Hand-over after the visit to the rehabilitation clinic

The clinic fits active above-knee amputees. Their patients stumble on simple knees and go down stairs one step at a time. They want a complete right above-knee prosthetic leg with an electronically controlled knee, its covers and a foot. They would take 300 a year. It is a premium product; safety and weight come before price.

- Wearer up to 125 kg. ISO 10328 level P6: proof load 2,490 N on heel and forefoot, plus the cyclic test.
- On stairs the knee must yield steadily under 135 N m, up to 60° of flexion. It should also brake the wearer all the way down onto a chair.
- A stumble must find the knee braking within 50 ms. At other times the leg swings freely.
- Flexion at least 110°. Wearers kneel on it.
- With a flat battery it must still carry the wearer.
- 40 hours on a charge, five of them walking. Recharged overnight from a 9 to 12 V supply.
- At most 3 kg without the socket.
- At the knee, standing: at most 85 mm wide and 105 mm front to back, to go under trousers. At most 90 mm from the socket's face to the knee axis.
- The socket is made by the clinic. It ends in a plate with four tapped M6 holes on a 36 mm square.
- The first wearer has the knee axis 460 mm above the sole; others need up to 50 mm more. The foot goes into a shoe for a 27 cm foot.
- The prosthetist corrects tilt by 6° each way at socket and ankle, with hand tools.
- Outdoor use, rain and dust, -10 to 50 °C.

The maker is a small orthopaedic engineering firm with CNC machines, grinding and printers. It buys in castings, forgings, mouldings, sheet metal, springs, composites, electronics, heat treatment and coatings.

## Design

**What the leg has to carry**

The wearer weighs 125 × 9.81 = 1,226 N. Two cases size the knee:
- Weight on the toes, 136 mm ahead of the knee axis: 1,226 × 0.136 = 167 N m, which pushes the knee straight. The proof load doubles this to 339 N m.
- Stairs: 135 N m, which bends the knee while it yields.

**1. Brake the knee, do not drive it**

Yielding through 60° under 135 N m takes up 135 × 1.047 = 141 J, some 280 W over half a second. A motor and gearbox at the knee would have to absorb that at every stair, within 3 kg. The hip can swing the leg, so the knee only needs a brake. A friction brake of 30 mm radius would need 135 / 0.03 = 4.5 kN at its rim, and would grab and wear. A hydraulic damper grades its resistance with one small valve.

A four-bar knee would add stability, but the valve already gives that, and every added pivot carries load. I use one axis: a 16 mm shaft in two sealed needle bearings of 22 mm outside diameter.

**2. Where the damper pushes**

The upper pin lies 29 mm behind the knee axis and 4 mm above it. The lower pin lies 163 mm under the axis. The lever is 28 mm at the straight knee and 21 mm at 60°. A 45 mm offset would cut the pressure by over a third, but would make the knee 110 mm deep.

The price is a dead centre at 98°. Turning the pin up by 30° would move that to 128°, but the stroke would grow from 36 to 49 mm, and the damper with it. As drawn, braking is weak at the end of sitting down, and the wearer can drop onto the chair. Before release the pin must therefore be turned up by these 30°, which still leaves a lever of at least 21 mm on stairs, and the head, damper and frame fitted to it. The 13 mm of added stroke lowers the frame, and only 15 mm of tube lies free under it on the first leg, so this fit must be checked first.

**3. Pressure and bore**

At 60° the rod carries 135 / 0.0208 = 6.5 kN. On a 25.4 mm bore (507 mm²) that is 12.8 MPa. A 20 mm bore would need 20.7 MPa. A 30 mm bore with the same wall would be 38.6 mm across, and the frame's side walls stand 37 mm apart.

A relief valve in the rod opens at 18.5 MPa across the piston, 9.5 kN on the rod. With the accumulator's pressure the oil reaches 20.5 MPa. The 4.3 mm wall then carries 20.5 × 25.4 / 8.6 = 61 MPa, and the edges of the oil ways three to four times as much, against a yield of about 500.

The rod displaces 36 × 50 = 1,800 mm³. A sprung ring piston of 565 mm² takes this up in 3.2 mm, with 2.3 mm above for warm oil and 2.5 mm below for cold. Its spring starts at 6 × 118 = 708 N, so the oil stands at 12.5 bar and pushes the rod out with 63 N.

**4. A valve that fails toward support**

A rotary spool throttles the oil. A check disc lets it back as the knee straightens. A valve sprung open would drop the wearer when the battery dies, so the return spring turns the spool past shut, to a stop at 80° where small bleed grooves let the knee yield slowly.

| Valve drive | N mm |
|---|---|
| Spring at its stop / valve open | 34 / 52 |
| Friction, estimated | 20 |
| Needed to open | 72 |
| 12 mm gearmotor, rated / peak | 70 / 100 |

Opening uses part of the peak; holding stays within the rating. At 2,600°/s the spool goes from open to shut, 65°, in 25 ms.

**5. The straight knee rests on a bumper**

On the toes, the damper would be pulled with 167 / 0.028 = 6 kN. Instead the head meets a rubber bumper 35 mm ahead of the axis, with 4.8 kN. It gives about 1.4 mm, or 2.3°; a metal stop follows at 5°. Two rubber pads end flexion at 125°.

**6. One frame for bearings, damper and electronics**

The frame is a shell with two ears, 3 mm walls and an open back. Milled from solid, its 71 × 82 × 276 mm envelope means over 4 kg of stock and pockets that are hard to reach. A die-casting tool does not pay at 300 a year. Investment casting in A356 gives the hollow shape; bearing seats, pin bores, tube socket and threads are machined. A tongue of the frame stands 0.4 mm behind the printed knee cap and takes the load of kneeling.

**7. Length and alignment**

A 34 × 2.5 mm tube is cut to the wearer's length. At the proof load it carries 2,490 × 0.125 = 311 N m, over 1,816 mm³: 171 MPa, against about 500 at yield for 7075-T6; in walking, 42 alternate against about 160. Only 15 mm of it lies free on the first leg, so a leg can be at most that much shorter; the longer damper will use up most of this.

At socket and ankle, a four-sided pyramid on a domed seat is gripped by four M8 set screws, giving ±7°. The ankle adapter also clamps the tube and is highly stressed round its screw holes, so it is titanium grade 5, with a band 52 mm across round them.

**8. The foot**

Two upright carbon leaves, 7 and 8 mm thick, curve forward toward the toes; a 6 mm sole leaf runs back to the heel under a rubber wedge. They are bought as a set graded for the wearer, at an estimated 280 MPa with his weight on the toes. A moulded foam shell, 266 mm long and 94 mm wide, fills the shoe.

**9. Power and leads**

Five hours of walking at 0.75 W and 35 at 0.035 W take 5.0 Wh. A two-cell pack of 7.4 V and 0.85 Ah holds 6.3 Wh. Pack and board sit in a gasketed box in the frame's front, with a membrane vent. All leads stay in the shin, so none flexes across the knee. Those that enter the box lie in loops that let the cover lift by 40 mm while plugged in.

**Making**
- Knee head, socket adapter, cylinder, gland, pistons: milled or turned 7075-T6.
- Spool and sleeve: stainless 420, turned and ground for their close fit.
- Pyramids, rod end: 42CrMo4, turned and milled.
- Main shaft: C45, turned, surface hardened and ground, since the bearings' needles run on it.
- Covers and box: printed PA12, since 300 a year does not pay for injection moulds.
- Check disc, clamp plate, leaf spacer: laser cut.
- Foot shell and heel wedge: moulded. Gasket and pack pad: cut foam. Extension bumper and flexion pads: cut rubber.
- Bought: motor, pack, sensors, bearings, bushes, seals, die spring, leaves, screws.

**Assembly and service**
1. Build rod, piston and valve into the cylinder; add the ring piston, fill and bleed; then press down the spring and screw in the gland.
2. Fit bearings, bumpers and sensors to the frame.
3. Bolt the pyramid to the head. This comes before the shaft, which blocks the bolt.
4. Join head and frame with the shaft; fit the pivot caps.
5. Pin the damper below, then above. Each pin is held by an M3 screw and comes out for service.
6. Fit the box, pack and covers, the pack's plug last.
7. Bolt up the foot, pull on the shell, clamp the tube and align on the wearer.

**Check against the brief**

| Target | Verdict |
|---|---|
| 125 kg, P6 proof and cyclic | To be tested, once the socket adapter is strengthened. Estimates at proof: 160 MPa at the frame's window corners, against 185 at yield. In walking 39 alternate there, against about 60 for the casting. |
| 135 N m to 60° | Met by calculation: 9.5 kN × 20.8 mm = 198 N m; steadiness to be tested. Each step heats the damper by 141 J: how many it takes to 85 °C, where the valve is left to its spring, must be worked out |
| Braking right down onto a chair | Missed: about 46 N m at 90°, none at 98° |
| Braking in 50 ms, else free swing | To be tested; the valve takes 25 ms. The open damper's drag is still to be worked out |
| Flexion 110° | Met: 125° |
| Kneeling | To be tested |
| Flat battery | To be tested, above all in the cold: friction above the spring's 34 to 52 N mm would hold the valve off its stop, and spring and motor must then grow |
| 40 hours | Met by calculation for a new, warm pack: 5.0 of 6.3 Wh. Worn to 80% it has nothing to spare; to be tested in the cold, and a larger pack fitted if it falls short |
| Overnight charge | Met by calculation from 12 V: 0.85 Ah at 0.25 A, about 4 hours; only at 0 to 40 °C. Open from 9 V: the input diode leaves at most 0.3 V over the full pack's 8.4 V, so the charger must be shown to work on that, or the diode replaced |
| 3 kg | Estimated 2.55 to 2.75 kg as drawn; to be weighed with both changes made |
| 85 × 105 mm; 90 mm above the axis | Met: 75 over the pivot caps × 94; 79 |
| Socket face, shoe, 460 mm and 50 more | Met as drawn, longer legs by a longer tube; 460 mm to be checked with the longer damper |
| 6° of tilt | Met: 7°, with a 4 mm hex key |
| Rain, dust, -10 to 50 °C | To be tested |
| 300 a year, premium price | Processes suit the volume; not costed |

The spot to watch in the cyclic test is the ankle adapter. With a 6.7 mm wall, the edges of its set-screw holes would carry an estimated 660 to 870 MPa, against a yield of 880, and might set slightly at the first steps. A crack there would let the wearer fall, so the wall round these holes is 11.9 mm thick. Even if the stress falls only in step with the thickness, 870 × 6.65 / 11.9 leaves 490 MPa at most. As the load comes and goes, half of this alternates about a mean of the other half. Against a fatigue strength of about 500 MPa and a tensile strength of 950, that is 245 / 500 + 245 / 950 = 0.75 of what the titanium bears. The cyclic test has to confirm it. The proof load could double the 490 to about 1,000 MPa; how far the edges then set must be worked out before release.

The socket adapter is gripped in the same way, but is 7075-T6 with a 6.4 mm wall. Under an upright load on the toes it is bent as much as the ankle adapter, so the edges of its holes would carry up to 870 × 6.65 / 6.4 = 900 MPa, against a yield of about 500. A load that slants back toward the hip bends it less, but even of half, 450 MPa, 225 would alternate, against a fatigue strength of about 160. Before release it must therefore be titanium grade 5 too, with a thicker wall round these holes that leaves the way to the socket's four screws free. This adds about 0.1 kg, up to 2.85 kg in all; what the longer damper adds must still be worked out.

The model has neither this change nor that of the damper's upper pin yet: it still shows the aluminium socket adapter, and the pin not turned up, with the shorter damper and the head and frame that suit it.

design.py (build123d, millimetres) builds the pieces and their assembly, and ends with product, the parts list, where each made piece names the folder of its shop programs. Its other words: bodies: what moves as one, the first standing still; joins: how the copies of a body hold; joints: a tree, each at 0 in the pose drawn; after: joints that move first; holds_by: the pair that keeps a setting, or hand, or load; lifts_off: kept on by its weight, or free to be pulled out; lifted: off the floor for this move; stops: copies that meet at the end of a range; loops: pins that close a linkage; springs: their two ends; cables: drawn only; order: each copy with the way it comes from, and how far; show: about six seconds of the product at work; stands: false if it is held, hung or bolted down; mounted: what a wall, door or bench holds; comes_out: pulls right out; bends: pressed aside as the other moves; carries: the load of its use; yearly: how many are made in a year; spec: the ratings, loads, sizes and flows of such a product; drives: what moves each axis. Part 1 of 4:

FILE: design.py
"""Right above-knee prosthesis: microprocessor knee with a hydraulic damper, shin tube and leaf-spring foot.

z is up, +y is forward, +x is the wearer's right. The load line is the z axis. The socket is made on the wearer and bolts to the top face."""
import functools
from math import acos, asin, atan2, cos, degrees, hypot, radians, sin, sqrt, tan

from build123d import *


# ---------------------------------------------------------------- skeleton
KNEE_Y, KNEE_Z = -11, 460                       # knee axis
CRANK_Y, CRANK_Z = -29, 4                       # upper damper pin, from the knee axis
LOW_PIN_Z = 297                                 # lower damper pin, plumb under the knee axis
FLEXION, OVERSTRETCH, ALIGNMENT = 125, 5, 7     # ranges in degrees
HEAD_TOP_Z, BLOCK_TOP_Z = 497, 148              # the planes that the two pyramids stand on
TOE_OUT = 5
CRANK = hypot(CRANK_Y, CRANK_Z)
PIN_Y, PIN_Z = KNEE_Y + CRANK_Y, KNEE_Z + CRANK_Z
DAMPER_L = hypot(CRANK_Y, PIN_Z - LOW_PIN_Z)
DAMPER_LEAN = degrees(atan2(-CRANK_Y, PIN_Z - LOW_PIN_Z))
STROKE = DAMPER_L - (KNEE_Z - LOW_PIN_Z - CRANK)
LEAD_IN, BREAK, RUNNING = 0.5, 0.3, 0.02        # chamfers; what a close fit takes off its shaft
PRESS = 0.03                                    # interference of a ring or pin in light alloy: seat R6
BUSH_D, BUSH_BORE, JOURNAL_D = 10, 8.02, 7.98   # PTFE-lined bushes to ISO 3547, as pressed in, and the f7 shaft that they take
SEAL_LEAD = 20                                  # degrees: the lead-in of a bore for its O-ring, ISO 3601-2
TAP_DRILL = {1.6: 1.25, 3: 2.5, 4: 3.3, 5: 4.2, 6: 5, 8: 6.8}

# ---------------------------------------------------------------- pyramid and receiver: the modular standard of limb prosthetics
DOME_R, DOME_DROP, DOME_D, DOME_FLAT = 25, 16.5, 36, 6          # the dome's centre lies DOME_DROP under its base
PYRAMID_W, PYRAMID_TOP, PYRAMID_D, FLANK = 17, 18, 21, 14
ROOT_R = 2                                                      # the flanks run out in a round root, against fatigue
SPIGOT_D, SPIGOT_L, SPIGOT_THREAD, SPIGOT_DRILL = 16, 13, 14, 16.5
DOWEL_D, DOWEL_L, DOWEL_Y, DOWEL_OUT = 3, 8, -12, 2.5           # clocks the knee pyramid
RIM_Z, RIM_D, RECEIVER_BORE, LIP_BORE, LIP_Z = 3, 39, 28.2, 23, 7
GRIP_Z, GRIP_SCREW_L, GRIP_SINK_D = 13.5, 14, 9.6               # where the four M8 set screws bear; their holes are countersunk
GRIP_R = PYRAMID_W / 2 - (PYRAMID_TOP - GRIP_Z) * tan(radians(FLANK))
ADAPTER_D, ADAPTER_CONE_Z, ADAPTER_WAIST = 43, 15, (42, 21)
ADAPTER_NECK_D, ADAPTER_NECK_Z = 36, 26                         # the neck lets the socket's screws in from below
FLANGE_D, FLANGE_Z, FLANGE_TOP, FLANGE_BLEND = 67, 36, 42, 2    # the neck runs into the flange in a wide round, against fatigue
SOCKET_SQUARE, SOCKET_HOLE_D, SOCKET_SINK_D = 36, 6.6, 12.6     # four-hole socket face: countersunk M6 on a 36 mm square, into the socket's tapped plate

# ---------------------------------------------------------------- knee head, about the knee axis
BALL_R, BALL_Y, BALL_Z = 43.5, 8, -1            # the head is cut from a ball
HEAD_HALF, HUB_HALF, LUG_HALF = 29, 16, 9.5
HEAD_TOP, HUB_R, RELIEF_R, RECESS_R, LUG_R, LUG_BLEND = HEAD_TOP_Z - KNEE_Z, 20, 21, 27.5, 6.5, 5
CHEEK_ANGLE = 27                                # the cheeks' rear faces, from upright
SLOT_W, SLOT_FLOOR_Y, SLOT_TOP, SLOT_R = 9, -20.5, 16, 3.5
SHAFT_D, SHAFT_HALF, SHAFT_BORE, SHAFT_THREAD, SHAFT_FLAT, SHAFT_FLAT_L = 16, 34, 9, 10, 7.2, 8
BOLT_SEAT_Z, BOLT_ROOM_D = 16, 14
MAGNET_D, MAGNET_BORE, MAGNET_T, GLUE_GAP = 37, 31, 3, 0.15
UPPER_PIN_D, UPPER_PIN_BORE = 6, 2.5
LUG_WEB, UPPER_PIN_THREAD, RETAINER_L = 1, 6.5, 6               # the pin slips in, and an M3 screw draws it against a web of the left lug
WASHER_D, WASHER_T, WASHER_SINK, WASHER_GRIP = 28, 2, 1, 0.1    # the thrust washers are pushed into the hub
CAP_D, CAP_TOP, CAP_DOME_R, CAP_STUD_L, CAP_KEY, CAP_KEY_DEPTH, CAP_DISH_D, CAP_DISH = 24, 38, 30, 8, 4, 3.5, 10, 0.8

# ---------------------------------------------------------------- shin frame and its covers
# z, half width, rear y, front y, y of the widest line, fullness behind and before it
SHIN = [(210, 22, -22, 22, 0, 2, 2), (250, 24.5, -29.5, 25, 0, 2.3, 2.1), (290, 25, -34, 29.5, -3, 2.3, 2), (325, 26, -40, 33, -7, 2.4, 2.2),
        (360, 28, -45, 37, -9, 2.7, 2.1), (388, 29, -45, 39, -8, 2.7, 2.2), (410, 31.5, -44, 41.5, 0, 2.5, 2.5), (434, 34.5, -42, 45, 8, 2.2, 2.9),
        (460, 35.5, -42, 47, 11, 2.1, 3.1), (476, 34, -40, 44.5, 10, 2.1, 2.8), (490, 29, -34, 37, 7, 2.1, 2.4)]
FRAME_Z, FRAME_TOP, FRAME_WALL = SHIN[0][0], 436, 3
EAR_R, EAR_IN, EAR_RIM, EAR_FACE, EAR_FACE_R, EAR_ROUND, EAR_LEAD = 26, 17.1, 27, 35.5, 14, 16, 0.8
RIDGE_D, RIDGE = 5, [(27.8, 408), (31.6, 446)]                  # a rib runs down from each ear: x, z of its axis
EAR_POCKET_R, EAR_HUB_R, EAR_POCKET_X, CHANNEL_HALF, CAST_R = 22, 15, 25, 6, 0.7
NECK_FRONT_Y, NECK_TOP, NECK_Z, NECK_FOOT = 13, 448, 428, (31, 402)       # the side walls thicken under the ears
BACK_EDGE = [(-25, 408), (-27.5, 372), (-30.5, 338), (-34, 312), (-42, 302)]        # rear edge of the side walls: y, z
BEARING_D, BEARING_W, BEARING_X, CAP_ROOM_D, CAP_ROOM_X = 22, 16, 17.3, 25, 33.5  # sealed drawn cup HK1616-2RS
TUBE_D, TUBE_WALL, TUBE_Z, TUBE_TOP, TUBE_PLAY, ROOM_Z = 34, 2.5, 171, 243, 0.04, 247     # heavy-duty 34 mm shin tube
CLAMP_Y, CLAMP_ZS, CLAMP_XS, CLAMP_SEAT, CLAMP_R, CLAMP_ROOM_D, CLAMP_SCREW_L = -23, (219, 235), (-10, 7), 6, 6.5, 9.5, 16
SLIT_W, SLIT_TOP = 3, 242
LOW_PIN_D, LOW_PIN_L, LOW_BOSS_D, LOW_BOSS_X, LOW_BOSS_BLEND = 8, 45, 16, 10.2, 2
# Where the electronics window opens the front, the side walls are solid up to a flat, and a jamb lines each edge of the window. Both run out above it
SIDE_X, SIDE_TOP, JAMB_TOP, RUN_OUT = 18.5, 336, 340, 20        # the last in degrees
LOW_PIN_END, LOW_PIN_SEAT, LOW_PIN_THREAD, LOW_PIN_DRILL = -21, -22.5, 5.5, 7.5         # a sunk M3 screw draws the lower pin against a web of the left wall
BRIDGE_Y, BRIDGE_Z, ARCH_D, ARCH_RISE, ARCH_SLOPE = 15, 423, 20, 4.5, 15        # the valve motor swings through an arch under the bridge
BUMPER_Y, BUMPER_L, BUMPER_W, BUMPER_T = 24, 42, 13, 8          # extension stop: 165 N m squeezes it by 1.4 mm, 2.3 degrees
PAD_X, PAD_R, PAD_D, PAD_T, PAD_OUT = 21, 31, 5, 5, 1           # flexion bumpers
RUBBER_PRESS = 0.8                              # the bumpers are cut so much larger than their seats
KNEE_CAP_Y, KNEE_CAP_SEAT, KNEE_CAP_Z, KNEE_CAP_TOP, KNEE_CAP_SCREW_X = 19, 32, 425, 482, 24.5
GUARD_HALF, GUARD_TOP, GUARD_R, GUARD_GAP, HEAD_GAP = 18, 479, 10, 0.4, 1       # the frame backs the knee cap, for kneeling
COVER_WALL, SEAM, COVER_SCREW_L, COVER_GRIP, HEAD_ROOM_D = 2, 0.5, 12, 4, 6.4
GAUGE_Z, GAUGE_W, GAUGE_L, GAUGE_T, GAUGE_REAR_Y, GAUGE_SIDE_Y = 272, 8, 12, 1, -27, 0      # three potted gauges on flats inside the frame

# ---------------------------------------------------------------- electrics: a sealed box in the frame's front
# The box leans like the damper at full flexion. In its own frame y runs up its face, and z back from the cover's rim.
BOX_Y, BOX_Z, BOX_LEAN = 17, 290, 5.5
WINDOW_HALF, WINDOW_YS, WINDOW_R = 17, (-45, 42.5), 9
ROOM_HALF, ROOM_YS, ROOM_R, BOX_WALL = 14.5, (-34.5, 30.5), 3, 1.5
GASKET_W, GASKET_T, GASKET_GAP = 2, 1.5, 1      # three pads set the foam's squeeze
BOX_SCREWS, BOX_PAD_D, BOX_SEAT, LEDGE_T, LEDGE_X = [(0, -40), (11.5, 36), (-11.5, 36)], 6, 3, 6, 8
PLUG_ROOM, PACK_ROOM = (11, 17), (-7.3, 34.8)   # top and depth of the two steps of the housing
PACK_W, PACK_H, PACK_D, PACK_Y, PACK_PAD, PACK_PAD_T, PACK_PAD_GAP = 28, 26.5, 25.5, -21, 18, 2, 1.4
PRONG_D, PRONG_X, PRONG_Y = 4, 10.5, -26        # two posts of the cover hold the pack against its pad
GROMMET_X, GROMMET_Z, GROMMET_D, GROMMET_LIP = 8.5, 9, 9.5, 1   # the plugs pass through their holes
LEAD_D, GROMMET_WAYS = 1.5, [(2.2, -2), (2.2, 0), (2.2, 2), (0.4, -3)]      # three ways on the right for the motor, four on the left for the sensors
LOOP_HALF, LOOP_R, LOOP_Y = 13.5, 8.2, 1.8      # each lead lies in a loop behind the plugs, so that the cover lifts by 40 mm with all of them in
BOARD_W, BOARD_L, BOARD_T, BOARD_R, BOARD_Y, BOARD_Z = 27, 50, 1.2, 2, 4.5, -1
BOARD_HOLES, BOARD_POST_D = [(10, 16.5), (-10, 16.5), (0, -21.7)], 5
# sockets on the board's back: x and y on the board, its turn, and the height of the mated plug; no plug fits a second socket
SOCKETS = {"motor": (0, 0.4, 0, 8.6), "pack": (0, -8, 0, 8.6), "encoder": (-9.8, -1.5, 90, 5.3), "angle": (-9.8, -9.6, 90, 5.3), "gauges": (-9.8, -17.2, 90, 5.3),
           "thermistor": (9.8, -2, 270, 5.3), "charger": (9.6, -11, 270, 7.3), "alarm": (9.6, -19, 270, 6.5)}
JACK_Y, JACK_Z, JACK_PANEL, DUST_CAP_D = -28, -9.5, 4, 11
BUZZ_D, BUZZ_T, BUZZ_Y, BUZZ_Z = 8, 2.7, -10, -8.5              # coin vibration motor
VENT_HOLE_D, VENT_PATCH_D, VENT_PATCH_T = 2, 7, 0.3
HALL_W, HALL_H, HALL_T, HALL_R = 9, 5.5, 7.5, 18.5
CLIP_W, CLIP_H, CLIP_Z, CLIP_WAY = 8, 4, 60, (5.4, 2.2)         # a lead clip on each flank of the valve lobe
NTC_W, NTC_L, NTC_T, NTC_Z = 5, 8, 2.5, 74      # the damper's thermistor, above the left clip

# ---------------------------------------------------------------- damper, along its rod from the lower pin
CYLINDER_D, CYLINDER_Z, CYLINDER_TOP = 34, 11, 90
BORE, FLOOR_Z, STEP_Z, ACCUMULATOR_BORE = 25.4, 15, 66.5, 28
WELL_D, WELL_Z = 10, 13                         # takes the piston bolt's head at full stroke
RELIEF_BORE, RELIEF_Z = 26.4, 63.5              # so that the piston's seal goes in clear of the return hole
GLAND_THREAD, GLAND_THREAD_Z, GLAND_CORE_Z, GLAND_PILOT_D, GLAND_PILOT = 30, 82.5, 80.4, 30.5, 1.5      # M30 x 1 under a plain pilot
GLAND_NOSE_D, GLAND_Z = 28.4, 81                # the nose stops the ring piston while its seal is still in the plain bore
BEAD_GROOVE = (33.2, 92.5, 1)                   # sets off a bead above the gland's seam
GLAND_SHOULDER, GLAND_TOP, GLAND_BOSS_D, GLAND_ROUND, SPANNER_R, SPANNER_D, SPANNER_DEPTH = 107, 115, 15, 3, 10.5, 3, 2
# Die spring to ISO 10243, 118 N/mm and 32 free: 710 N fitted and 1085 at full stroke. That is 12.5 to 19 bar, which pushes the rod out with 63 to 96 N
# and lets the valve brake extension by up to 18 N m.
SPRING_D, SPRING_BORE, SPRING_L, SPRING_ROOM_D = 24.5, 13, 26, 25.5
GUIDE_L, WIPER_D, WIPER_T = 8, 12, 3
VENT_D, VENT_Z, VENT_SPOT_D, VENT_SPOT = 3, 98, 8, 1            # the spring room breathes through a sunk membrane
LOW_EYE_R, LOW_EYE_W, LOW_BUSH_L, LOW_FLANGE_D, LOW_FLANGE_T = 9, 18, 9.5, 15, 1        # two flanged bushes keep the damper square in the frame
ROD_D, ROD_CHROME, ROD_END_L, ROD_END_D, ROD_THREAD, STUD_L = 8, 0.01, 17, 8.5, 10, 8
EYE_D, EYE_W, JOURNAL_L, CROOK_Z, CROOK_R, FLATS, FLAT_ZS = 13, 8, 8.8, -10, 2.3, 7, (-15.5, -11.5)
# Off the knee the rod runs out until the piston lies on the ring piston. The rod's ports lie in the piston's dish, and so never reach the rod seal.
PISTON_Z, PISTON_T, PISTON_PLAY, PISTON_DISH_D, PISTON_DISH, ROD_SEAT = 52.5, 11, 0.1, 12, 2.5, 8
STEM_L, STEM_THREAD, STEM_HEAD_D, STEM_HEAD, STEM_KEY, STEM_KEY_DEPTH, STEM_TAP = 8, 6, 9, 2.5, 3, 2, 6.3       # piston bolt
# relief valve in the rod: 24.6 N on the bolt's 1.3 mm hole, so that it opens at 185 bar, 9.5 kN on the rod
POPPET_SEAT_D, POPPET_NECK_D, POPPET_GUIDE_D, POPPET_GUIDE_ZS, POPPET_STEM_D, POPPET_LIFT = 1.3, 2.4, 4.1, (3.3, 5.3), 2.2, 0.5
ROD_PORT_D, POPPET_PORT = 1.5, 1.8
POPPET_SPRING_D, POPPET_WIRE, POPPET_SPRING_L, POPPET_FREE, POPPET_COILS = 3.8, 0.7, 11, 14, 10
# The accumulator piston floats, as filled at 20 C: 2.5 mm down for cold oil and a reserve; 3.2 mm up for the rod, and 2.3 more for oil that stairs have warmed to 95 C.
RING_Z, RING_T, RING_HUB_D, RING_L = 69, 6.5, 12, 12
# grooves: root diameter, z of the middle, width
PISTON_GROOVE, WEAR_GROOVE, RING_GROOVE, ROD_GROOVE = (20.5, 3.5, 2.2), (22.4, 8.2, 3.2), (24.7, 2.75, 3.5), (12, 3.25, 3.5)
BACKUP_T, SCARF, SCARF_W = 1, 30, 0.2           # a back-up ring on the dry side of the accumulator's O-ring shuts the gap to the bore, ISO 3601-4
GLIDE_T, GLIDE_W, CUP_L, CUP_LIP = 1, 2, 3, 0.18                # the piston's glide ring, in its groove to ISO 7425-1, and the rod's U-cup
VALVE_Y, LOBE_R, LOBE_Z, LOBE_TOP, RIB_Y, RIB_R = 25, 11.5, 39, 84, 19, 5
SLEEVE_D, SLEEVE_LOW_D, SLEEVE_NOSE_D, SLEEVE_Z, SLEEVE_SEAT_Z, END_PLAY = 14, 12.5, 10, 47, 54, 0.1
SLEEVE_STEP_Z = 63.3                            # the bore is stepped, so that the lower seal passes clear of the return hole
SLEEVE_GROOVES, SLEEVE_WAIST = [(10.1, 57, 2), (11.6, 69.3, 2)], (10.1, 63.4, 6.8)
BEND_PORT_D, BEND_PORT_ZS, STRETCH_PORT_D, STRETCH_PORT_Z, RETURN_Z = 2, (49.5, 52.3), 3, 62.5, 65.5
DISC_D, DISC_CORE_D, DISC_T, DISC_LIFT, DISC_LOBE, DISC_ROOM_D, DISC_STOP_D = 11.4, 9.2, 1, 0.8, 28, 11.6, 10.4
CHECK_SPRING_D, CHECK_WIRE, CHECK_SPRING_L, CHECK_FREE, CHECK_COILS, CHECK_SEAT = 8, 0.5, 4.5, 6, 2, 1  # 1.1 N: the disc lifts at 0.2 bar
SPOOL_D, SPOOL_Z, SPOOL_SHOULDER, SPOOL_STEM_D, SPOOL_TOP, SPOOL_GROOVE = 8, 47.3, 65.5, 3.8, 86.1, (2.2, 69.3, 1.4)
SPOOL_WASHER = (7, 4, 0.5)                      # the oil pushes the spool's shoulder on PTFE
SPOOL_WAIST = (7.5, STRETCH_PORT_Z, 2)          # leaves 2 mm2 for straightening, wherever the spool stands
FLUTE_D, FLUTE_R, FLUTE_AT, FLUTE_TOP = 4, 3.5, 15, 64.5        # two flutes; they leave the lower ports at 30 degrees and the upper at 37
# Two sawn grooves taper from 0.48 mm2 at 30 degrees to nothing at 62: in stance one degree changes the knee's torque by an eighth.
SAW_D, SAW_W, METER_DEPTH, METER_ARC = 6, 0.4, 0.6, (-47, -15)
BLEED_DEPTH, BLEED_ARC = 0.25, (-140, -97)      # two more open at the spring's stop, where the knee yields slowly under the wearer
VALVE_SHUT, VALVE_TURN = 65, 80
TURRET_D, TURRET_Z, STOP_PIN_D, STOP_PIN_L, STOP_PIN_REACH, STOP_PIN_Z, STOP_PIN_AT = 11.5, 71.5, 1.5, 8, 6.8, 81.5, 230       # the dry top of the sleeve
# Return spring: 34 N mm at its stop, against about 20 of friction, and 52 with the valve open, which is 1100 MPa, 56% of the wire's strength.
TWIST_D, TWIST_WIRE, TWIST_PITCH, TWIST_TURNS, TWIST_BEND_R, TWIST_FREE = 10.8, 0.8, 0.88, 10, 1.1, 235
TANG_W, TANG_L, TANG_PLAY = 1.5, 2.5, 0.2       # the return spring keeps the tang, and the gearhead's teeth, on one flank
TANG_ROOM, STOP_PIN_ROOM = 0.6, 0.4             # over the spool and under its stop pin, so that only its washer takes the oil's thrust
KEY_D, KEY_L, KEY_Y, KEY_PLAY = 1.5, 6, 6.2, 0.05       # a dowel in the motor plate keeps the sleeve from turning
PASSAGE_Y, PASSAGE_LEAN, OUTLET_Z = 16, 8, 17   # oil ways
OIL_D, PLUG_D, PLUG_L, PLUG_SPREAD = 3.3, 4, 4, 0.1             # expanders shut the three, an M4 screw the filling hole
FILL_SPOT_D, FILL_SPOT, FILL_SCREW_L, FILL_SEAL_D, FILL_SEAL_T = 8.5, 3, 5, 8, 1
PLATE_T, PLATE_R, PLATE_SCREW_X, PLATE_EAR_R, LOBE_EAR_R, PLATE_SPIGOT = 4, 7.6, 10.5, 3.5, 4.5, 1
MOTOR_D, MOTOR_L, MOTOR_SHAFT_D, MOTOR_HOLES, MOTOR_PILOT_D, MOTOR_PILOT = 12, 40, 3, 9, 4, 1
ROD_Z, ROD_TOP = PISTON_Z + PISTON_T - ROD_SEAT, DAMPER_L - ROD_END_L
SLEEVE_TOP, PLATE_TOP = LOBE_TOP - END_PLAY, LOBE_TOP + PLATE_T
SPRING_TOP = RING_Z + RING_T + SPRING_L
RING_RANGE = [STEP_Z - RING_Z, GLAND_Z - RING_Z - RING_T]
RING_SEAL_Z, BACKUP_Z = RING_Z + RING_GROOVE[1] - BACKUP_T / 2, RING_Z + RING_GROOVE[1] + RING_GROOVE[2] / 2 - BACKUP_T
DISC_Z = SLEEVE_Z - DISC_T
POPPET_Z, CHECK_SPRING_Z = PISTON_Z + STEM_L, DISC_Z - CHECK_SPRING_L
POPPET_SPRING_Z = POPPET_Z + POPPET_GUIDE_ZS[1]

# ---------------------------------------------------------------- ankle and foot, before toe-out
ANKLE_D, ANKLE_BAND_D, ANKLE_BAND_ZS, ANKLE_TOP = 40, 52, (4, 17, 21), 47       # the band thickens the wall round the set screws' holes, against fatigue
ANKLE_SCREW_Y, ANKLE_SCREW_Z, ANKLE_SCREW_SEAT, ANKLE_LUG_Z, ANKLE_LUG_TOP, ANKLE_NOSE = -22.5, 35, 8, 22, 44, (4, -25, 4)
BLOCK_D, BLOCK_RING, BLOCK_L, BLOCK_HALF, BLOCK_BACK, BLOCK_SLOPE, BLOCK_TIP_Y, BLOCK_ROUND = 38, 4, 46.5, 16, -10, 10, 3, 3.5
LEAF_TOP, LEAF_BOLT_ZS, LEAF_GAP, LEAF_HALF, LEAF_BOLT_L, LEAF_TOP_R = 143.5, (133, 114), 1, 17, 30, 4
# The three leaves are carbon laminate, bought as a graded set: 280 MPa under the wearer's weight on the toes, 570 at the proof load.
UPPER_T, UPPER_R, UPPER_BEND, UPPER_RUN, UPPER_HALF = 7, 56, 78, 70, 22
MAIN_T, MAIN_BEND, MAIN_RUN, MAIN_HALF, SPLIT_W, SPLIT_AT = 8, 78, 127, 25, 8, 96
SOLE_T, SOLE_FRONT, SOLE_LAP, SOLE_R, SOLE_BEND, SOLE_RUN, SOLE_HALF, HEEL_HALF = 6, 90, 36, 48, 17.5, 102, 23, 19
SOLE_SCREW_X, SOLE_SCREW_AT, SOLE_SCREW_L, LEAF_CORNER, WEDGE_HALF, WEDGE_ARC, WEDGE_RUN = 12, 79, 22, 8, 17, 30, 22
PLATE_W, PLATE_H, CLAMP_PLATE_T, BOLT_CAP_WALL, BOLT_CAP_T, BOLT_CAP_OVAL = 24, 40, 4, 1.6, 7, 10.5
# instep y, z; heel or sole y, z; inner x, outer x; share of the height under the widest line; fullness under and over it; shift of the ridge; waist
FOOT = [(45, 97, -41, 69, -32, 33, 0.3, 2.4, 2.3, 0, 0.26), (48, 88, -45, 52, -32, 33, 0.33, 2.4, 2.2, 0, 0.22), (53, 80, -51, 30, -33, 35, 0.35, 2.4, 2.1, -1, 0.16),
        (58, 74, -46.5, 9, -33, 37, 0.32, 2.6, 2, -3, 0.1), (63, 70, -28, -1.5, -33, 39, 0.27, 3, 1.9, -5, 0.06), (69, 66, 12, -1, -32, 42, 0.22, 3.2, 1.9, -7, 0.04),
        (79, 60, 53, 0.5, -32, 45, 0.22, 3.2, 1.9, -10, 0.02), (98, 50, 90, -0.5, -36, 49, 0.25, 3.3, 1.9, -12, 0), (124, 39, 124, -1, -41, 51, 0.32, 3.4, 2.1, -12, 0),
        (146, 31, 146, -1, -43, 46, 0.38, 3.4, 2.2, -14, 0), (163, 25, 163, -0.5, -42, 34, 0.42, 3.4, 2.3, -12, 0), (180, 16, 180, 3, -37, 16, 0.5, 2.6, 2.4, -4, 0)]
# root x, y; tip x, y; half width; height at the root and near the tip
TOES = [(-25, 122, -30, 215, 14, 33, 22), (-13, 126, -6, 212, 8.8, 33, 18), (-1, 122, 9, 203, 8.6, 33, 17), (13, 114, 23.5, 190, 8.6, 32, 16.5), (35, 104, 37, 170, 10, 24, 16)]
NAIL_L, NAIL_W, NAIL_BACK, NAIL_SINK = 19, 17, 16, 1.5
SHELL_WALL, SHELL_FLOOR = 5, 5
TOE_POCKET_Y, HEEL_LOCK_Y, HEEL_LOCK_Z = 141, -27, 15
RIM_SLOTS, RIM_SLOT_L, RIM_SLOT_W, RIM_SLOT_DEPTH = 18, 9, 1.6, 2.5


# ================================================================ sketches and lofts
def outline(points, plane=Plane.XY):
    """A face through (u, v) points. A third value is the radius of the arc that ends there, positive if it turns left."""
    edges = []
    for a, b in zip([points[-1], *points], points):
        p, q = Vector(*a[:2]), Vector(*b[:2])
        if len(b) > 2:
            rise = b[2] - (1 if b[2] > 0 else -1) * sqrt(max(b[2] ** 2 - (q - p).length ** 2 / 4, 0))
            edges.append(Edge.make_three_point_arc(p, (p + q) / 2 + (q - p).normalized().cross(Vector(0, 0, 1)) * rise, q))
        elif (q - p).length > 1e-6:
            edges.append(Edge.make_line(p, q))
    return plane * Face(Wire(edges))


def half_section(points):
    """The (radius, z) section of a turned piece."""
    return outline(points, Plane.XZ)


def side_view(points, x=0.0):
    """An outline in (y, z) on the plane at x."""
    return outline(points, Plane.YZ.offset(x))


def polar(centre, radius, angle):
    return centre[0] + radius * cos(radians(angle)), centre[1] + radius * sin(radians(angle))


def tangent(a, ra, b, rb):
    """The angle at which a line touches two circles, going anticlockwise round both from a to b."""
    return degrees(atan2(b[1] - a[1], b[0] - a[0]) - acos((ra - rb) / hypot(b[0] - a[0], b[1] - a[1])))


def belt(*circles):
    """The outline round (u, v, radius) circles, given anticlockwise."""
    points = [(a, b, tangent(a[:2], a[2], b[:2], b[2])) for a, b in zip(circles, [*circles[1:], circles[0]])]
    out = []
    for (_, _, before), (a, b, angle) in zip([points[-1], *points], points):
        out += [(*polar(a, a[2], before + (angle - before) % 360 / 2), a[2]), (*polar(a, a[2], angle), a[2]), polar(b, b[2], angle)]
    return out


def peg(d, start, end):
    """A round bar between two points."""
    way = Vector(end) - Vector(start)
    return Solid.make_cylinder(d / 2, way.length, Plane(start, z_dir=way))


def drilled(d, at, way, depth, tap_d=None, tap_depth=0.0):
    """A blind hole with the drill's point; its tapped length is drawn at the thread's major diameter."""
    mouth = [(tap_d / 2, 0), (tap_d / 2, tap_depth), (d / 2, tap_depth)] if tap_d else [(d / 2, 0)]
    section = half_section([(0, 0), *mouth, (d / 2, depth), (0, depth + d / 2 / tan(radians(59)))])
    return Plane(at, z_dir=way) * Solid.revolve(section, 360, Axis.Z)


def ring(d, bore, z, width):
    """A plain ring about the z axis, with its middle at z."""
    return Solid.revolve(half_section([(bore / 2, z - width / 2), (d / 2, z - width / 2), (d / 2, z + width / 2), (bore / 2, z + width / 2)]), 360, Axis.Z)


def lead_in(d, at, way, size=LEAD_IN):
    """The chamfer at the mouth of a bore."""
    return Plane(at, z_dir=way) * Solid.revolve(half_section([(0, 0), (d / 2 + size, 0), (d / 2 - size, 2 * size), (0, 2 * size)]), 360, Axis.Z)


def seal_lead(bore, mouth, at):
    """The cone that leads an O-ring down from a wider mouth into its bore."""
    depth = mouth / 2 / tan(radians(SEAL_LEAD)) * (1 - (bore - 1) / mouth)
    return Pos(at) * Solid.revolve(half_section([(0, 0), (mouth / 2, 0), ((bore - 1) / 2, -depth), (0, -depth)]), 360, Axis.Z)


def sleeve_section(d, bore, length, edge=BREAK):
    """The section of a plain bush or pin, from z = 0, with both outer edges broken."""
    return half_section([(bore / 2, 0), (d / 2 - edge, 0), (d / 2, edge), (d / 2, length - edge), (d / 2 - edge, length), (bore / 2, length)])


def rounded_box(half, v0, v1, r):
    """The outline of a rectangle with round corners, centred on u = 0."""
    return [(half - r, v0), (half, v0 + r, r), (half, v1 - r), (half - r, v1, r), (r - half, v1), (-half, v1 - r, r), (-half, v0 + r), (r - half, v0, r)]


def front_view(points, y=0.0):
    """An outline in (x, z) on the plane at y."""
    return outline(points, Plane.XZ.offset(-y))


def oval(plane, u0, u1, v0, v1, mid, n0, n1, ridge=0.0, waist=0.0):
    """A closed section, widest at v = mid; n is its fullness on each side (2 an ellipse); ridge shifts its top along u, and waist draws its shoulders in."""
    points = []
    for k in range(24):
        c, s = cos(radians(15 * k - 90)), sin(radians(15 * k - 90))
        n, high = (n1, v1 - mid) if s > 0 else (n0, mid - v0)
        r = (abs(c) ** n + abs(s) ** n) ** (-1 / n)
        up = max(r * s, 0)
        across = (u1 - u0) / 2 * r * c * (1 - waist * sin(radians(130 * up)) ** 2)
        points.append(plane.from_local_coords(((u0 + u1) / 2 + across + ridge * up ** 2, mid + high * r * s, 0)))
    return Wire([Edge.make_spline(points, periodic=True, parameters=list(range(25)))])


def even(rows, count, sizes=4):
    """Rows at even steps, on curves that pass through the given ones and never overshoot them."""
    steps = [sqrt(sum((v - u) ** 2 for u, v in zip(a[:sizes], b[:sizes]))) for a, b in zip(rows, rows[1:])]
    rates = [[(v - u) / h for u, v in zip(a, b)] for a, b, h in zip(rows, rows[1:], steps)]
    slopes = [rates[0], *([2 * p * q / (p + q) if p * q > 0 else 0 for p, q in zip(a, b)] for a, b in zip(rates, rates[1:])), rates[-1]]
    out = []
    for i in range(count):
        s, k = i * sum(steps) / (count - 1), 0
        while k < len(steps) - 1 and s > steps[k]:
            s, k = s - steps[k], k + 1
        t, h = s / steps[k], steps[k]
        out.append([(1 + 2 * t) * (1 - t) ** 2 * a + t * (1 - t) ** 2 * h * p + t * t * (3 - 2 * t) * b + t * t * (t - 1) * h * q
                    for a, b, p, q in zip(rows[k], rows[k + 1], slopes[k], slopes[k + 1])])
    return out


@functools.cache
def shin_body(wall=0.0):
    """The skin of frame, knee cap and electronics cover, or the room that lies a wall inside it."""
    return Solid.make_loft([oval(Plane.XY.offset(z), wall - half, half - wall, rear + wall, front - wall, mid, n0, n1) for z, half, rear, front, mid, n0, n1 in even(SHIN, 20)])


def foot_plane(row):
    """The plane of a section: it looks toward the ankle, and its y runs from the heel or sole to the instep."""
    top_y, top_z, low_y, low_z = row[:4]
    return Plane((0, low_y, low_z), (1, 0, 0), (0, low_z - top_z, top_y - low_y))


def foot_section(row, wall=0.0):
    top_y, top_z, low_y, low_z, x0, x1, share, n0, n1, ridge, waist = row
    height = hypot(top_y - low_y, top_z - low_z)
    return oval(foot_plane(row), x0 + wall, x1 - wall, wall, height - wall, share * height, n0, n1, ridge, waist)


def toe(root_x, root_y, tip_x, tip_y, half, root_h, tip_h):
    """One toe: a knuckle, a waist and a rounded pad."""
    way = Vector(tip_x - root_x, tip_y - root_y, 0)
    length, end = way.length, 1.15 * half
    rows = [(0, 0.8 * half, 4, root_h - 3), (0.33 * length, half, 2, root_h - 4.5), (0.64 * length, 0.98 * half, 2, tip_h + 2.5), (length - end, half, 0.6, tip_h)]
    for f in (0.92, 0.72, 0.45, 0.15):
        rows.append((length - end * (1 - sqrt(1 - f * f)), f * half, 0.45 * tip_h - f * (0.45 * tip_h - 0.6), tip_h * (0.45 + 0.55 * f)))
    across = way.normalized().cross(Vector(0, 0, 1))
    return Solid.make_loft([oval(Plane(Vector(root_x, root_y, 0) + way.normalized() * s, across, -way), -w, w, z0, z1, (z0 + z1) / 2, 2.4, 2.2) for s, w, z0, z1 in even(rows, 22)])


# ================================================================ pyramids and receivers
def dome_z(r):
    return sqrt(DOME_R ** 2 - r ** 2) - DOME_DROP


SEAT_R = sqrt(DOME_R ** 2 - (RIM_Z + DOME_DROP) ** 2)
DOME = [(DOME_D / 2, 0), (DOME_D / 2, dome_z(DOME_D / 2)), (PYRAMID_D / 2, dome_z(PYRAMID_D / 2), DOME_R), (PYRAMID_D / 2, PYRAMID_TOP - LEAD_IN), (PYRAMID_D / 2 - LEAD_IN, PYRAMID_TOP)]
SPIGOT = [((SPIGOT_D - RUNNING) / 2 - LEAD_IN, -SPIGOT_L), ((SPIGOT_D - RUNNING) / 2, LEAD_IN - SPIGOT_L), ((SPIGOT_D - RUNNING) / 2, 0)]
PYRAMID_NECK = PYRAMID_W / 2 - (PYRAMID_TOP - DOME_FLAT) * tan(radians(FLANK))
ROOT = (PYRAMID_NECK + ROOT_R / tan(radians(45 - FLANK / 2)), DOME_FLAT + ROOT_R)       # centre of the root's round
ROOT_TOP = polar(ROOT, ROOT_R, 180 - FLANK)
LIP = [(RECEIVER_BORE / 2, LIP_Z), (LIP_BORE / 2, LIP_Z)]
SEAT = [(LIP_BORE / 2, dome_z(LIP_BORE / 2)), (SEAT_R, RIM_Z, -DOME_R)]
# The four set screws stand square on the pyramid's flanks; each plane lies on a flank and looks outward.
GRIPS = [Plane((*polar((0, 0), GRIP_R, a), GRIP_Z), z_dir=(*polar((0, 0), cos(radians(FLANK)), a), -sin(radians(FLANK)))) for a in (0, 90, 180, 270)]


def flanks():
    """What the four flanks take off the turned stub."""
    section = half_section([(ROOT[0], DOME_FLAT, ROOT_R), (DOME_D, DOME_FLAT), (DOME_D, PYRAMID_TOP), (PYRAMID_W / 2, PYRAMID_TOP), ROOT_TOP])
    return [Rot(0, 0, a) * Pos(0, -DOME_D, 0) * Solid.extrude(section, (0, 2 * DOME_D, 0)) for a in (0, 90, 180, 270)]


def grip_mouths(d):
    """Where the set screws' axes leave a receiver of that diameter."""
    return [grip.offset((d / 2 - GRIP_R) / cos(radians(FLANK))) for grip in GRIPS]


def grip_holes(d):
    return [*(peg(8, grip.origin, grip.origin + grip.z_dir * 2 * GRIP_SCREW_L) for grip in GRIPS),
            *(lead_in(GRIP_SINK_D, mouth.origin + mouth.z_dir * 2, -mouth.z_dir, 2) for mouth in grip_mouths(d))]


def make_knee_pyramid():
    with BuildPart() as p:
        revolve(half_section([(0, -SPIGOT_L), *SPIGOT, *DOME, (0, PYRAMID_TOP)]), Axis.Z)
        add(flanks(), mode=Mode.SUBTRACT)
        add(drilled(TAP_DRILL[8], (0, 0, -SPIGOT_L), (0, 0, 1), SPIGOT_DRILL, 8, SPIGOT_THREAD), mode=Mode.SUBTRACT)
        add(drilled(DOWEL_D + 0.1, (0, DOWEL_Y, 0), (0, 0, 1), DOWEL_OUT + 0.5), mode=Mode.SUBTRACT)
    return p.part


ADAPTER_OUTSIDE = [(RIM_D / 2 - LEAD_IN, RIM_Z), (RIM_D / 2, RIM_Z + LEAD_IN), (ADAPTER_D / 2, ADAPTER_CONE_Z), (ADAPTER_WAIST[0] / 2, ADAPTER_WAIST[1]), (ADAPTER_NECK_D / 2, ADAPTER_NECK_Z),
                   (ADAPTER_NECK_D / 2, FLANGE_Z - FLANGE_BLEND), (ADAPTER_NECK_D / 2 + FLANGE_BLEND, FLANGE_Z, -FLANGE_BLEND), (FLANGE_D / 2 - BREAK, FLANGE_Z), (FLANGE_D / 2, FLANGE_Z + BREAK),
                   (FLANGE_D / 2, FLANGE_TOP - 1), (FLANGE_D / 2 - 1, FLANGE_TOP)]
ADAPTER_GRIP_D = (RIM_D + ADAPTER_D) / 2


def make_socket_adapter():
    with BuildPart() as p:
        revolve(half_section([*ADAPTER_OUTSIDE, (RECEIVER_BORE / 2, FLANGE_TOP), *LIP, *SEAT]), Axis.Z)
        add(grip_holes(ADAPTER_GRIP_D), mode=Mode.SUBTRACT)
        with Locations(Plane((0, 0, FLANGE_Z), (1, 0, 0), (0, 0, -1))), GridLocations(SOCKET_SQUARE, SOCKET_SQUARE, 2, 2):
            Hole(SOCKET_HOLE_D / 2, FLANGE_TOP - FLANGE_Z)
            Cone(0, SOCKET_SINK_D / 2, SOCKET_SINK_D / 2, align=(Align.CENTER, Align.CENTER, Align.MAX), mode=Mode.SUBTRACT)
            Cylinder(SOCKET_SINK_D / 2, FLANGE_BLEND, align=(Align.CENTER, Align.CENTER, Align.MIN), mode=Mode.SUBTRACT)
    return p.part


# ================================================================ knee head
FAR = 60
UNDER = tangent((CRANK_Y, CRANK_Z), LUG_R, (0, 0), HUB_R)
HEAD_UNDERSIDE = [(CRANK_Y - LUG_R, CRANK_Z), (*polar((CRANK_Y, CRANK_Z), LUG_R, UNDER), LUG_R), polar((0, 0), HUB_R, UNDER), (0, -HUB_R, HUB_R), (FAR, -HUB_R)]
CHEEK = 90 + CHEEK_ANGLE
RECESS_WALL = [(RECESS_R, -FAR / 2), (RECESS_R, 0), (*polar((0, 0), RECESS_R, CHEEK), RECESS_R), polar((0, 0), FAR, CHEEK)]
RELIEF_CORNER = LUG_BLEND + 1.5
_swing = degrees(atan2(RELIEF_CORNER, sqrt((RELIEF_R + RELIEF_CORNER) ** 2 - RELIEF_CORNER ** 2)))
RELIEF_WALL = [(-RELIEF_R, -FAR / 2), (-RELIEF_R, 0), (*polar((0, 0), RELIEF_R, CHEEK + _swing), -RELIEF_R),
               (*polar((0, 0), (RELIEF_R + RELIEF_CORNER) * cos(radians(_swing)), CHEEK), RELIEF_CORNER), polar((0, 0), FAR, CHEEK)]
SLOT = rounded_box(SLOT_W / 2, -FAR / 2, SLOT_TOP, SLOT_R)
BALL_EDGE = sqrt(BALL_R ** 2 - HEAD_HALF ** 2)
UPPER_PIN_FIT, UPPER_PIN_END = UPPER_PIN_D - RUNNING / 2, LUG_WEB - LUG_HALF
# from the right, with the x at which each ends: the retaining screw's hole, the drilled seat and its reamed length
PIN_HOLES = [(3.4, -LUG_HALF), (UPPER_PIN_D - 0.2, UPPER_PIN_END), (UPPER_PIN_D, UPPER_PIN_END + LEAD_IN)]


def lug_relief():
    """The room beside the lug, whose floor blends into the hub and the cheek."""
    with BuildPart() as p:
        extrude(side_view([*RELIEF_WALL, (-FAR, FAR), (-FAR, -FAR / 2)], LUG_HALF), HEAD_HALF, dir=(1, 0, 0))
        fillet([e for e in p.faces().sort_by(Axis.X)[0].edges() if -FAR / 2 + 1 < e.center().Z < FAR - 6 and e.center().Y > 1 - FAR], LUG_BLEND)
    return p.part


def make_knee_head():
    relief = lug_relief()
    with BuildPart() as p:
        revolve(outline([(-HEAD_HALF, 0), (HEAD_HALF, 0), (HEAD_HALF, BALL_EDGE), (-HEAD_HALF, BALL_EDGE, BALL_R)], Plane((0, BALL_Y, BALL_Z), (1, 0, 0), (0, 1, 0))), Axis((0, BALL_Y, BALL_Z), (1, 0, 0)))
        extrude(side_view([*HEAD_UNDERSIDE, (FAR, HEAD_TOP), (CRANK_Y - LUG_R, HEAD_TOP)]), FAR, both=True, mode=Mode.INTERSECT)
        for side in (1, -1):
            extrude(side_view([*RECESS_WALL, (-FAR, FAR), (-FAR, -FAR / 2)], side * HUB_HALF), FAR, dir=(side, 0, 0), mode=Mode.SUBTRACT)
        add([relief, relief.mirror(Plane.YZ)], mode=Mode.SUBTRACT)
        extrude(front_view(SLOT, SLOT_FLOOR_Y), FAR, dir=(0, -1, 0), mode=Mode.SUBTRACT)
        # main shaft and its set screw, upper damper pin, seats of the thrust washers, magnet groove
        add([peg(SHAFT_D, (-FAR, 0, 0), (FAR, 0, 0)), peg(5, (0, 0, 0), (0, SLOT_FLOOR_Y, 0))], mode=Mode.SUBTRACT)
        add([*(peg(d, (x, CRANK_Y, CRANK_Z), (LUG_HALF, CRANK_Y, CRANK_Z)) for d, x in PIN_HOLES), lead_in(UPPER_PIN_D, (LUG_HALF, CRANK_Y, CRANK_Z), (-1, 0, 0), BREAK)], mode=Mode.SUBTRACT)
        for side in (1, -1):
            seat = (side * (HUB_HALF - WASHER_SINK), 0, 0)
            add([peg(WASHER_D - WASHER_GRIP, seat, (side * HUB_HALF, 0, 0)), lead_in(SHAFT_D, seat, (-side, 0, 0))], mode=Mode.SUBTRACT)
        add(Plane.YZ * ring(MAGNET_D + 2 * GLUE_GAP, MAGNET_BORE - 2 * GLUE_GAP, MAGNET_T / 2 - HUB_HALF, MAGNET_T), mode=Mode.SUBTRACT)
        # the pyramid's seat, dowel and bolt
        with Locations((0, -KNEE_Y, HEAD_TOP)):
            Hole(SPIGOT_D / 2, SPIGOT_L + LEAD_IN)
        add([lead_in(SPIGOT_D, (0, -KNEE_Y, HEAD_TOP), (0, 0, -1)), drilled(DOWEL_D, (0, DOWEL_Y - KNEE_Y, HEAD_TOP), (0, 0, -1), DOWEL_L - DOWEL_OUT + 1)], mode=Mode.SUBTRACT)
        with Locations(Plane((0, -KNEE_Y, -HUB_R), z_dir=(0, 0, -1))):
            CounterBoreHole(4.5, BOLT_ROOM_D / 2, BOLT_SEAT_Z + HUB_R, HEAD_TOP + HUB_R)
    return p.part


def make_main_shaft():
    with BuildPart() as p:
        revolve(Pos(0, 0, -SHAFT_HALF) * sleeve_section(SHAFT_D - RUNNING / 2, SHAFT_BORE, 2 * SHAFT_HALF, LEAD_IN), Axis.Z)
        add([peg(10, (0, 0, side * SHAFT_HALF), (0, 0, side * (SHAFT_HALF - SHAFT_THREAD))) for side in (1, -1)], mode=Mode.SUBTRACT)      # M10 x 1 for the caps
        with Locations((0, -SHAFT_FLAT, 0)):
            Box(SHAFT_D, SHAFT_D, SHAFT_FLAT_L, align=(Align.CENTER, Align.MAX, Align.CENTER), mode=Mode.SUBTRACT)
    return p.part


CAP_T = CAP_TOP - SHAFT_HALF
CAP_RIM = CAP_T - CAP_DOME_R + sqrt(CAP_DOME_R ** 2 - (CAP_D / 2) ** 2)
CAP_STUD = [(4.3, -CAP_STUD_L), (5, 0.7 - CAP_STUD_L), (5, 0)]
CAP_HEAD = [(CAP_D / 2 - BREAK, 0), (CAP_D / 2, BREAK), (CAP_D / 2, CAP_RIM), (0, CAP_T, CAP_DOME_R)]
CAP_RELIEF = (8.6, -1, 2)


def make_pivot_cap():
    with BuildPart() as p:
        revolve(half_section([(0, -CAP_STUD_L), *CAP_STUD, *CAP_HEAD]), Axis.Z)
        add([ring(10, *CAP_RELIEF), drilled(CAP_KEY, (0, 0, CAP_T), (0, 0, -1), CAP_KEY_DEPTH + 1), peg(CAP_DISH_D, (0, 0, CAP_T - CAP_DISH), (0, 0, CAP_T))], mode=Mode.SUBTRACT)
        with BuildSketch(Plane.XY.offset(CAP_T)):
            RegularPolygon(CAP_KEY / 2 + 0.02, 6, major_radius=False)
        extrude(amount=-CAP_KEY_DEPTH, mode=Mode.SUBTRACT)
    return p.part


def make_upper_pin():
    with BuildPart() as p:
        revolve(Pos(0, 0, UPPER_PIN_END) * sleeve_section(UPPER_PIN_FIT, UPPER_PIN_BORE, LUG_HALF - UPPER_PIN_END, LEAD_IN), Axis.Z)
        add(peg(3, (0, 0, UPPER_PIN_END), (0, 0, UPPER_PIN_END + UPPER_PIN_THREAD)), mode=Mode.SUBTRACT)
    return p.part


JOURNAL_BORE = UPPER_PIN_FIT + RUNNING


def make_eye_journal():
    """It fills the eye between the lugs, so that the bush runs on a shaft of its own size."""
    with BuildPart() as p:
        revolve(sleeve_section(JOURNAL_D, JOURNAL_BORE, JOURNAL_L), Axis.Z)
        add([lead_in(JOURNAL_BORE, (0, 0, z), (0, 0, way), BREAK) for z, way in ((0, 1), (JOURNAL_L, -1))], mode=Mode.SUBTRACT)
    return p.part


def make_lower_pin():
    with BuildPart() as p:
        revolve(sleeve_section(JOURNAL_D, 0, LOW_PIN_L, 2 * LEAD_IN), Axis.Z)
        add(drilled(TAP_DRILL[3], (0, 0, 0), (0, 0, 1), LOW_PIN_DRILL, 3, LOW_PIN_THREAD), mode=Mode.SUBTRACT)
    return p.part


# ================================================================ shin frame: such frames are mostly carbon laminate; this is an investment casting
KNEE = (KNEE_Y, KNEE_Z)
STOP = CHEEK + FLEXION                          # where the cheeks' rear faces point at full flexion
PAD_SEAT = polar(KNEE, PAD_OUT, STOP + 90)
PAD_PLANES = [Plane((side * PAD_X, *polar(PAD_SEAT, PAD_R, STOP)), z_dir=(0, *polar((0, 0), 1, STOP - 90))) for side in (1, -1)]
BUMPER_Z = KNEE_Z - HUB_R - BUMPER_T
LOW_PIN = (KNEE_Y, LOW_PIN_Z)
# from the right, with the x at which each ends: the retaining screw's hole, the drilled seat and its reamed length
LOW_PIN_HOLES = [(3.4, LOW_PIN_SEAT), (LOW_PIN_D - 0.2, LOW_PIN_END), (LOW_PIN_D, LOW_PIN_END + LEAD_IN)]
KNEE_CAP_SCREW_Z = (KNEE_CAP_Z + FRAME_TOP) / 2
KNEE_CAP_THREAD, KNEE_CAP_DRILL = COVER_SCREW_L - COVER_GRIP + 1.5, COVER_SCREW_L - COVER_GRIP + 3.5
AT_BOX = Pos(0, BOX_Y, BOX_Z) * Rot(90 - BOX_LEAN, 0, 0)
BOX = Plane(AT_BOX)

BOX_SEATS = [BOX.from_local_coords((*at, BOX_SEAT)) for at in BOX_SCREWS]
GAUGE_PLANES = [Plane((0, GAUGE_REAR_Y, GAUGE_Z), (-1, 0, 0), (0, 1, 0)), *(Plane((side * SIDE_X, GAUGE_SIDE_Y, GAUGE_Z), (0, -side, 0), (-side, 0, 0)) for side in (1, -1))]
BALL_SWING = hypot(BALL_Y, BALL_Z)


def frame_opening():
    """In side view, all that is open behind the side walls and above the bridge."""
    top = SHIN[-1][0] + 10
    back = Edge.make_spline([Vector(0, *polar(PAD_SEAT, PAD_R + PAD_D, STOP)), *(Vector(0, *q) for q in BACK_EDGE)])
    rest = [BACK_EDGE[-1], (-FAR, BACK_EDGE[-1][1]), (-FAR, top), (FAR, top), (FAR, KNEE_CAP_Z), (KNEE_CAP_SEAT, KNEE_CAP_Z), (KNEE_CAP_SEAT, FRAME_TOP),
            (NECK_FRONT_Y, FRAME_TOP), (NECK_FRONT_Y - 2, NECK_TOP), polar(PAD_SEAT, EAR_HUB_R, STOP), polar(PAD_SEAT, PAD_R + PAD_D, STOP)]
    face = Face(Wire([back, *Wire.make_polygon([(0, *q) for q in rest], close=False).edges()]))
    return face.fillet_2d(SEAM, [face.vertices().sort_by_distance((0, KNEE_CAP_SEAT, KNEE_CAP_Z))[0]])


def guard_block(y):
    """All that lies before y and inside the knee cap, as wide and high as the guard."""
    inside = shin_body(COVER_WALL + GUARD_GAP)
    with BuildPart() as p:
        add(inside)
        extrude(front_view(rounded_box(GUARD_HALF, KNEE_CAP_Z - GUARD_R - 1, GUARD_TOP, GUARD_R), y), FAR, dir=(0, 1, 0), mode=Mode.INTERSECT)
    return p.part


def knee_guard():
    """The tongue that rises from the bridge, between the knee cap and all that the head sweeps."""
    block, reach = guard_block(KNEE_CAP_SEAT), BALL_R + HEAD_GAP
    edge = BALL_SWING + sqrt(reach ** 2 - HEAD_HALF ** 2)
    with BuildPart() as swept:
        revolve(outline([(-HEAD_HALF, 0), (HEAD_HALF, 0), (HEAD_HALF, edge), (-HEAD_HALF, edge, reach)], Plane((0, *KNEE), (1, 0, 0), (0, 1, 0))), Axis((0, *KNEE), (1, 0, 0)))
        split(bisect_by=Plane.XY.offset(FRAME_TOP - 1))     # under the head's nose when the knee is overstretched
    with BuildPart() as p:
        add(block)
        add(swept.part, mode=Mode.SUBTRACT)
    return p.part


def frame_outside(stock=0.0):
    """The frame as one lump, with stock on the ears' inner faces."""
    skin, guard = shin_body(), knee_guard()
    with BuildPart() as p:
        add(skin)
        extrude(frame_opening(), FAR, both=True, mode=Mode.SUBTRACT)
        add(guard)
        ear = half_section([(0, EAR_IN - stock), (EAR_R - EAR_LEAD - stock, EAR_IN - stock), (EAR_R, EAR_IN + EAR_LEAD), (EAR_R, EAR_RIM), (EAR_FACE_R, EAR_FACE, EAR_ROUND), (0, EAR_FACE)])
        for side in (1, -1):
            add(Plane((0, *KNEE), z_dir=(side, 0, 0)) * Solid.revolve(ear, 360, Axis.Z))
            add(peg(RIDGE_D, *((side * x, KNEE_Y, z) for x, z in RIDGE)))
        low, high = CLAMP_ZS
        extrude(side_view([(-TUBE_D / 2, low - CLAMP_R), (-TUBE_D / 2, high + CLAMP_R), (CLAMP_Y, high + CLAMP_R), (CLAMP_Y - CLAMP_R, high, CLAMP_R),
                           (CLAMP_Y - CLAMP_R, low), (CLAMP_Y, low - CLAMP_R, CLAMP_R)], CLAMP_XS[0]), CLAMP_XS[1] - CLAMP_XS[0], dir=(1, 0, 0))
    return p.part


def ear_pockets():
    """A ring round each bearing's hub, and the channel that leads down from it."""
    with BuildPart() as p:
        with BuildSketch(Plane.YZ) as section:
            with Locations(KNEE):
                Circle(EAR_POCKET_R)
                Rectangle(2 * CHANNEL_HALF, KNEE_Z - NECK_FOOT[1], align=(Align.CENTER, Align.MAX))
                Circle(EAR_HUB_R, mode=Mode.SUBTRACT)
            fillet(section.vertices().filter_by(lambda v: abs(abs(v.X - KNEE_Y) - CHANNEL_HALF) < 0.01), 2)
        extrude(amount=EAR_POCKET_X, both=True)
        fillet(p.faces().filter_by(Axis.X).edges(), CAST_R)
    return p.part


def thick_wall(side, x, top):
    """All that lies outside a flat, from the room's floor to where the flat runs out."""
    out = polar((x, top), FAR, 90 - RUN_OUT)
    return Solid.extrude(front_view([(side * u, z) for u, z in ((x, TUBE_TOP), (out[0], TUBE_TOP), out, (x, top))], -FAR), (0, 2 * FAR, 0))


def frame_room(stock=0.0):
    """What the core leaves hollow: the room inside the walls, the ears' pockets, the electronics window, the bumper's seat and the tube's socket."""
    room, pockets = shin_body(FRAME_WALL), ear_pockets()
    with BuildPart() as p:
        add(room)
        split(bisect_by=Plane.XY.offset(ROOM_Z))
        extrude(side_view([(BRIDGE_Y, BRIDGE_Z), (FAR, BRIDGE_Z - FRAME_WALL), (FAR, KNEE_Z + FAR), (BRIDGE_Y, KNEE_Z + FAR)]), FAR, both=True, mode=Mode.SUBTRACT)
        crown = polar((BRIDGE_Y, BRIDGE_Z + ARCH_RISE), ARCH_D / 2, -90 - ARCH_SLOPE)
        add(peg(ARCH_D, *((0, *polar(crown, along, -ARCH_SLOPE)) for along in (-1, ARCH_D))))
        slope = (NECK_Z - NECK_FOOT[1]) / (NECK_FOOT[0] - EAR_IN)
        boss = half_section([(0, LOW_BOSS_X - stock), (LOW_BOSS_D / 2, LOW_BOSS_X - stock), (LOW_BOSS_D / 2, SIDE_X - LOW_BOSS_BLEND), (LOW_BOSS_D / 2 + LOW_BOSS_BLEND, SIDE_X, -LOW_BOSS_BLEND), (0, SIDE_X)])
        for side in (1, -1):
            neck = [(EAR_IN - stock, NECK_Z + stock * slope), NECK_FOOT, (FAR, NECK_FOOT[1]), (FAR, KNEE_Z + FAR), (EAR_IN - stock, KNEE_Z + FAR)]
            extrude(front_view([(side * x, z) for x, z in neck], BRIDGE_Y), FAR, dir=(0, -1, 0), mode=Mode.SUBTRACT)
            add(thick_wall(side, SIDE_X, SIDE_TOP), mode=Mode.SUBTRACT)
            add(Plane((0, KNEE_Y, LOW_PIN_Z), z_dir=(side, 0, 0)) * Solid.revolve(boss, 360, Axis.Z), mode=Mode.SUBTRACT)
            add(thick_wall(side, WINDOW_HALF, JAMB_TOP).split(BOX.offset(BOX_SEAT + LEDGE_T), Keep.BOTTOM), mode=Mode.SUBTRACT)
        add(pockets)
        add([peg(TUBE_D - 2 * TUBE_WALL, (0, 0, FRAME_Z), (0, 0, ROOM_Z + 1)), peg(TUBE_D - 2 * stock, (0, 0, FRAME_Z - 10), (0, 0, TUBE_TOP - stock))])
        with BuildSketch(Plane.XY.offset(BUMPER_Z)):
            with Locations((0, BUMPER_Y)):
                SlotOverall(BUMPER_L, BUMPER_W)
        extrude(amount=BUMPER_T)
        extrude(outline(rounded_box(GAUGE_W / 2 + 1.5, -GAUGE_L / 2 - 1.5, GAUGE_L / 2 + 1.5, 2), GAUGE_PLANES[0]), 2 * FRAME_WALL, dir=(0, -1, 0), mode=Mode.SUBTRACT)
        # the electronics box lies on a bar below and on two lugs above
        below, above = ROOM_YS[0] - BOX_WALL - SEAM, ROOM_YS[1] + BOX_WALL + SEAM
        for x0, x1, y0, y1 in ((-FAR, FAR, WINDOW_YS[0] - 1, below), (LEDGE_X, FAR, above, WINDOW_YS[1] - 1), (-FAR, -LEDGE_X, above, WINDOW_YS[1] - 1)):
            extrude(outline([(x0, y0), (x1, y0), (x1, y1), (x0, y1)], BOX.offset(BOX_SEAT)), LEDGE_T, dir=BOX.z_dir, mode=Mode.SUBTRACT)
        extrude(outline(rounded_box(WINDOW_HALF, *WINDOW_YS, WINDOW_R), BOX.offset(BOX_SEAT)), FAR, dir=-BOX.z_dir)
    return p.part
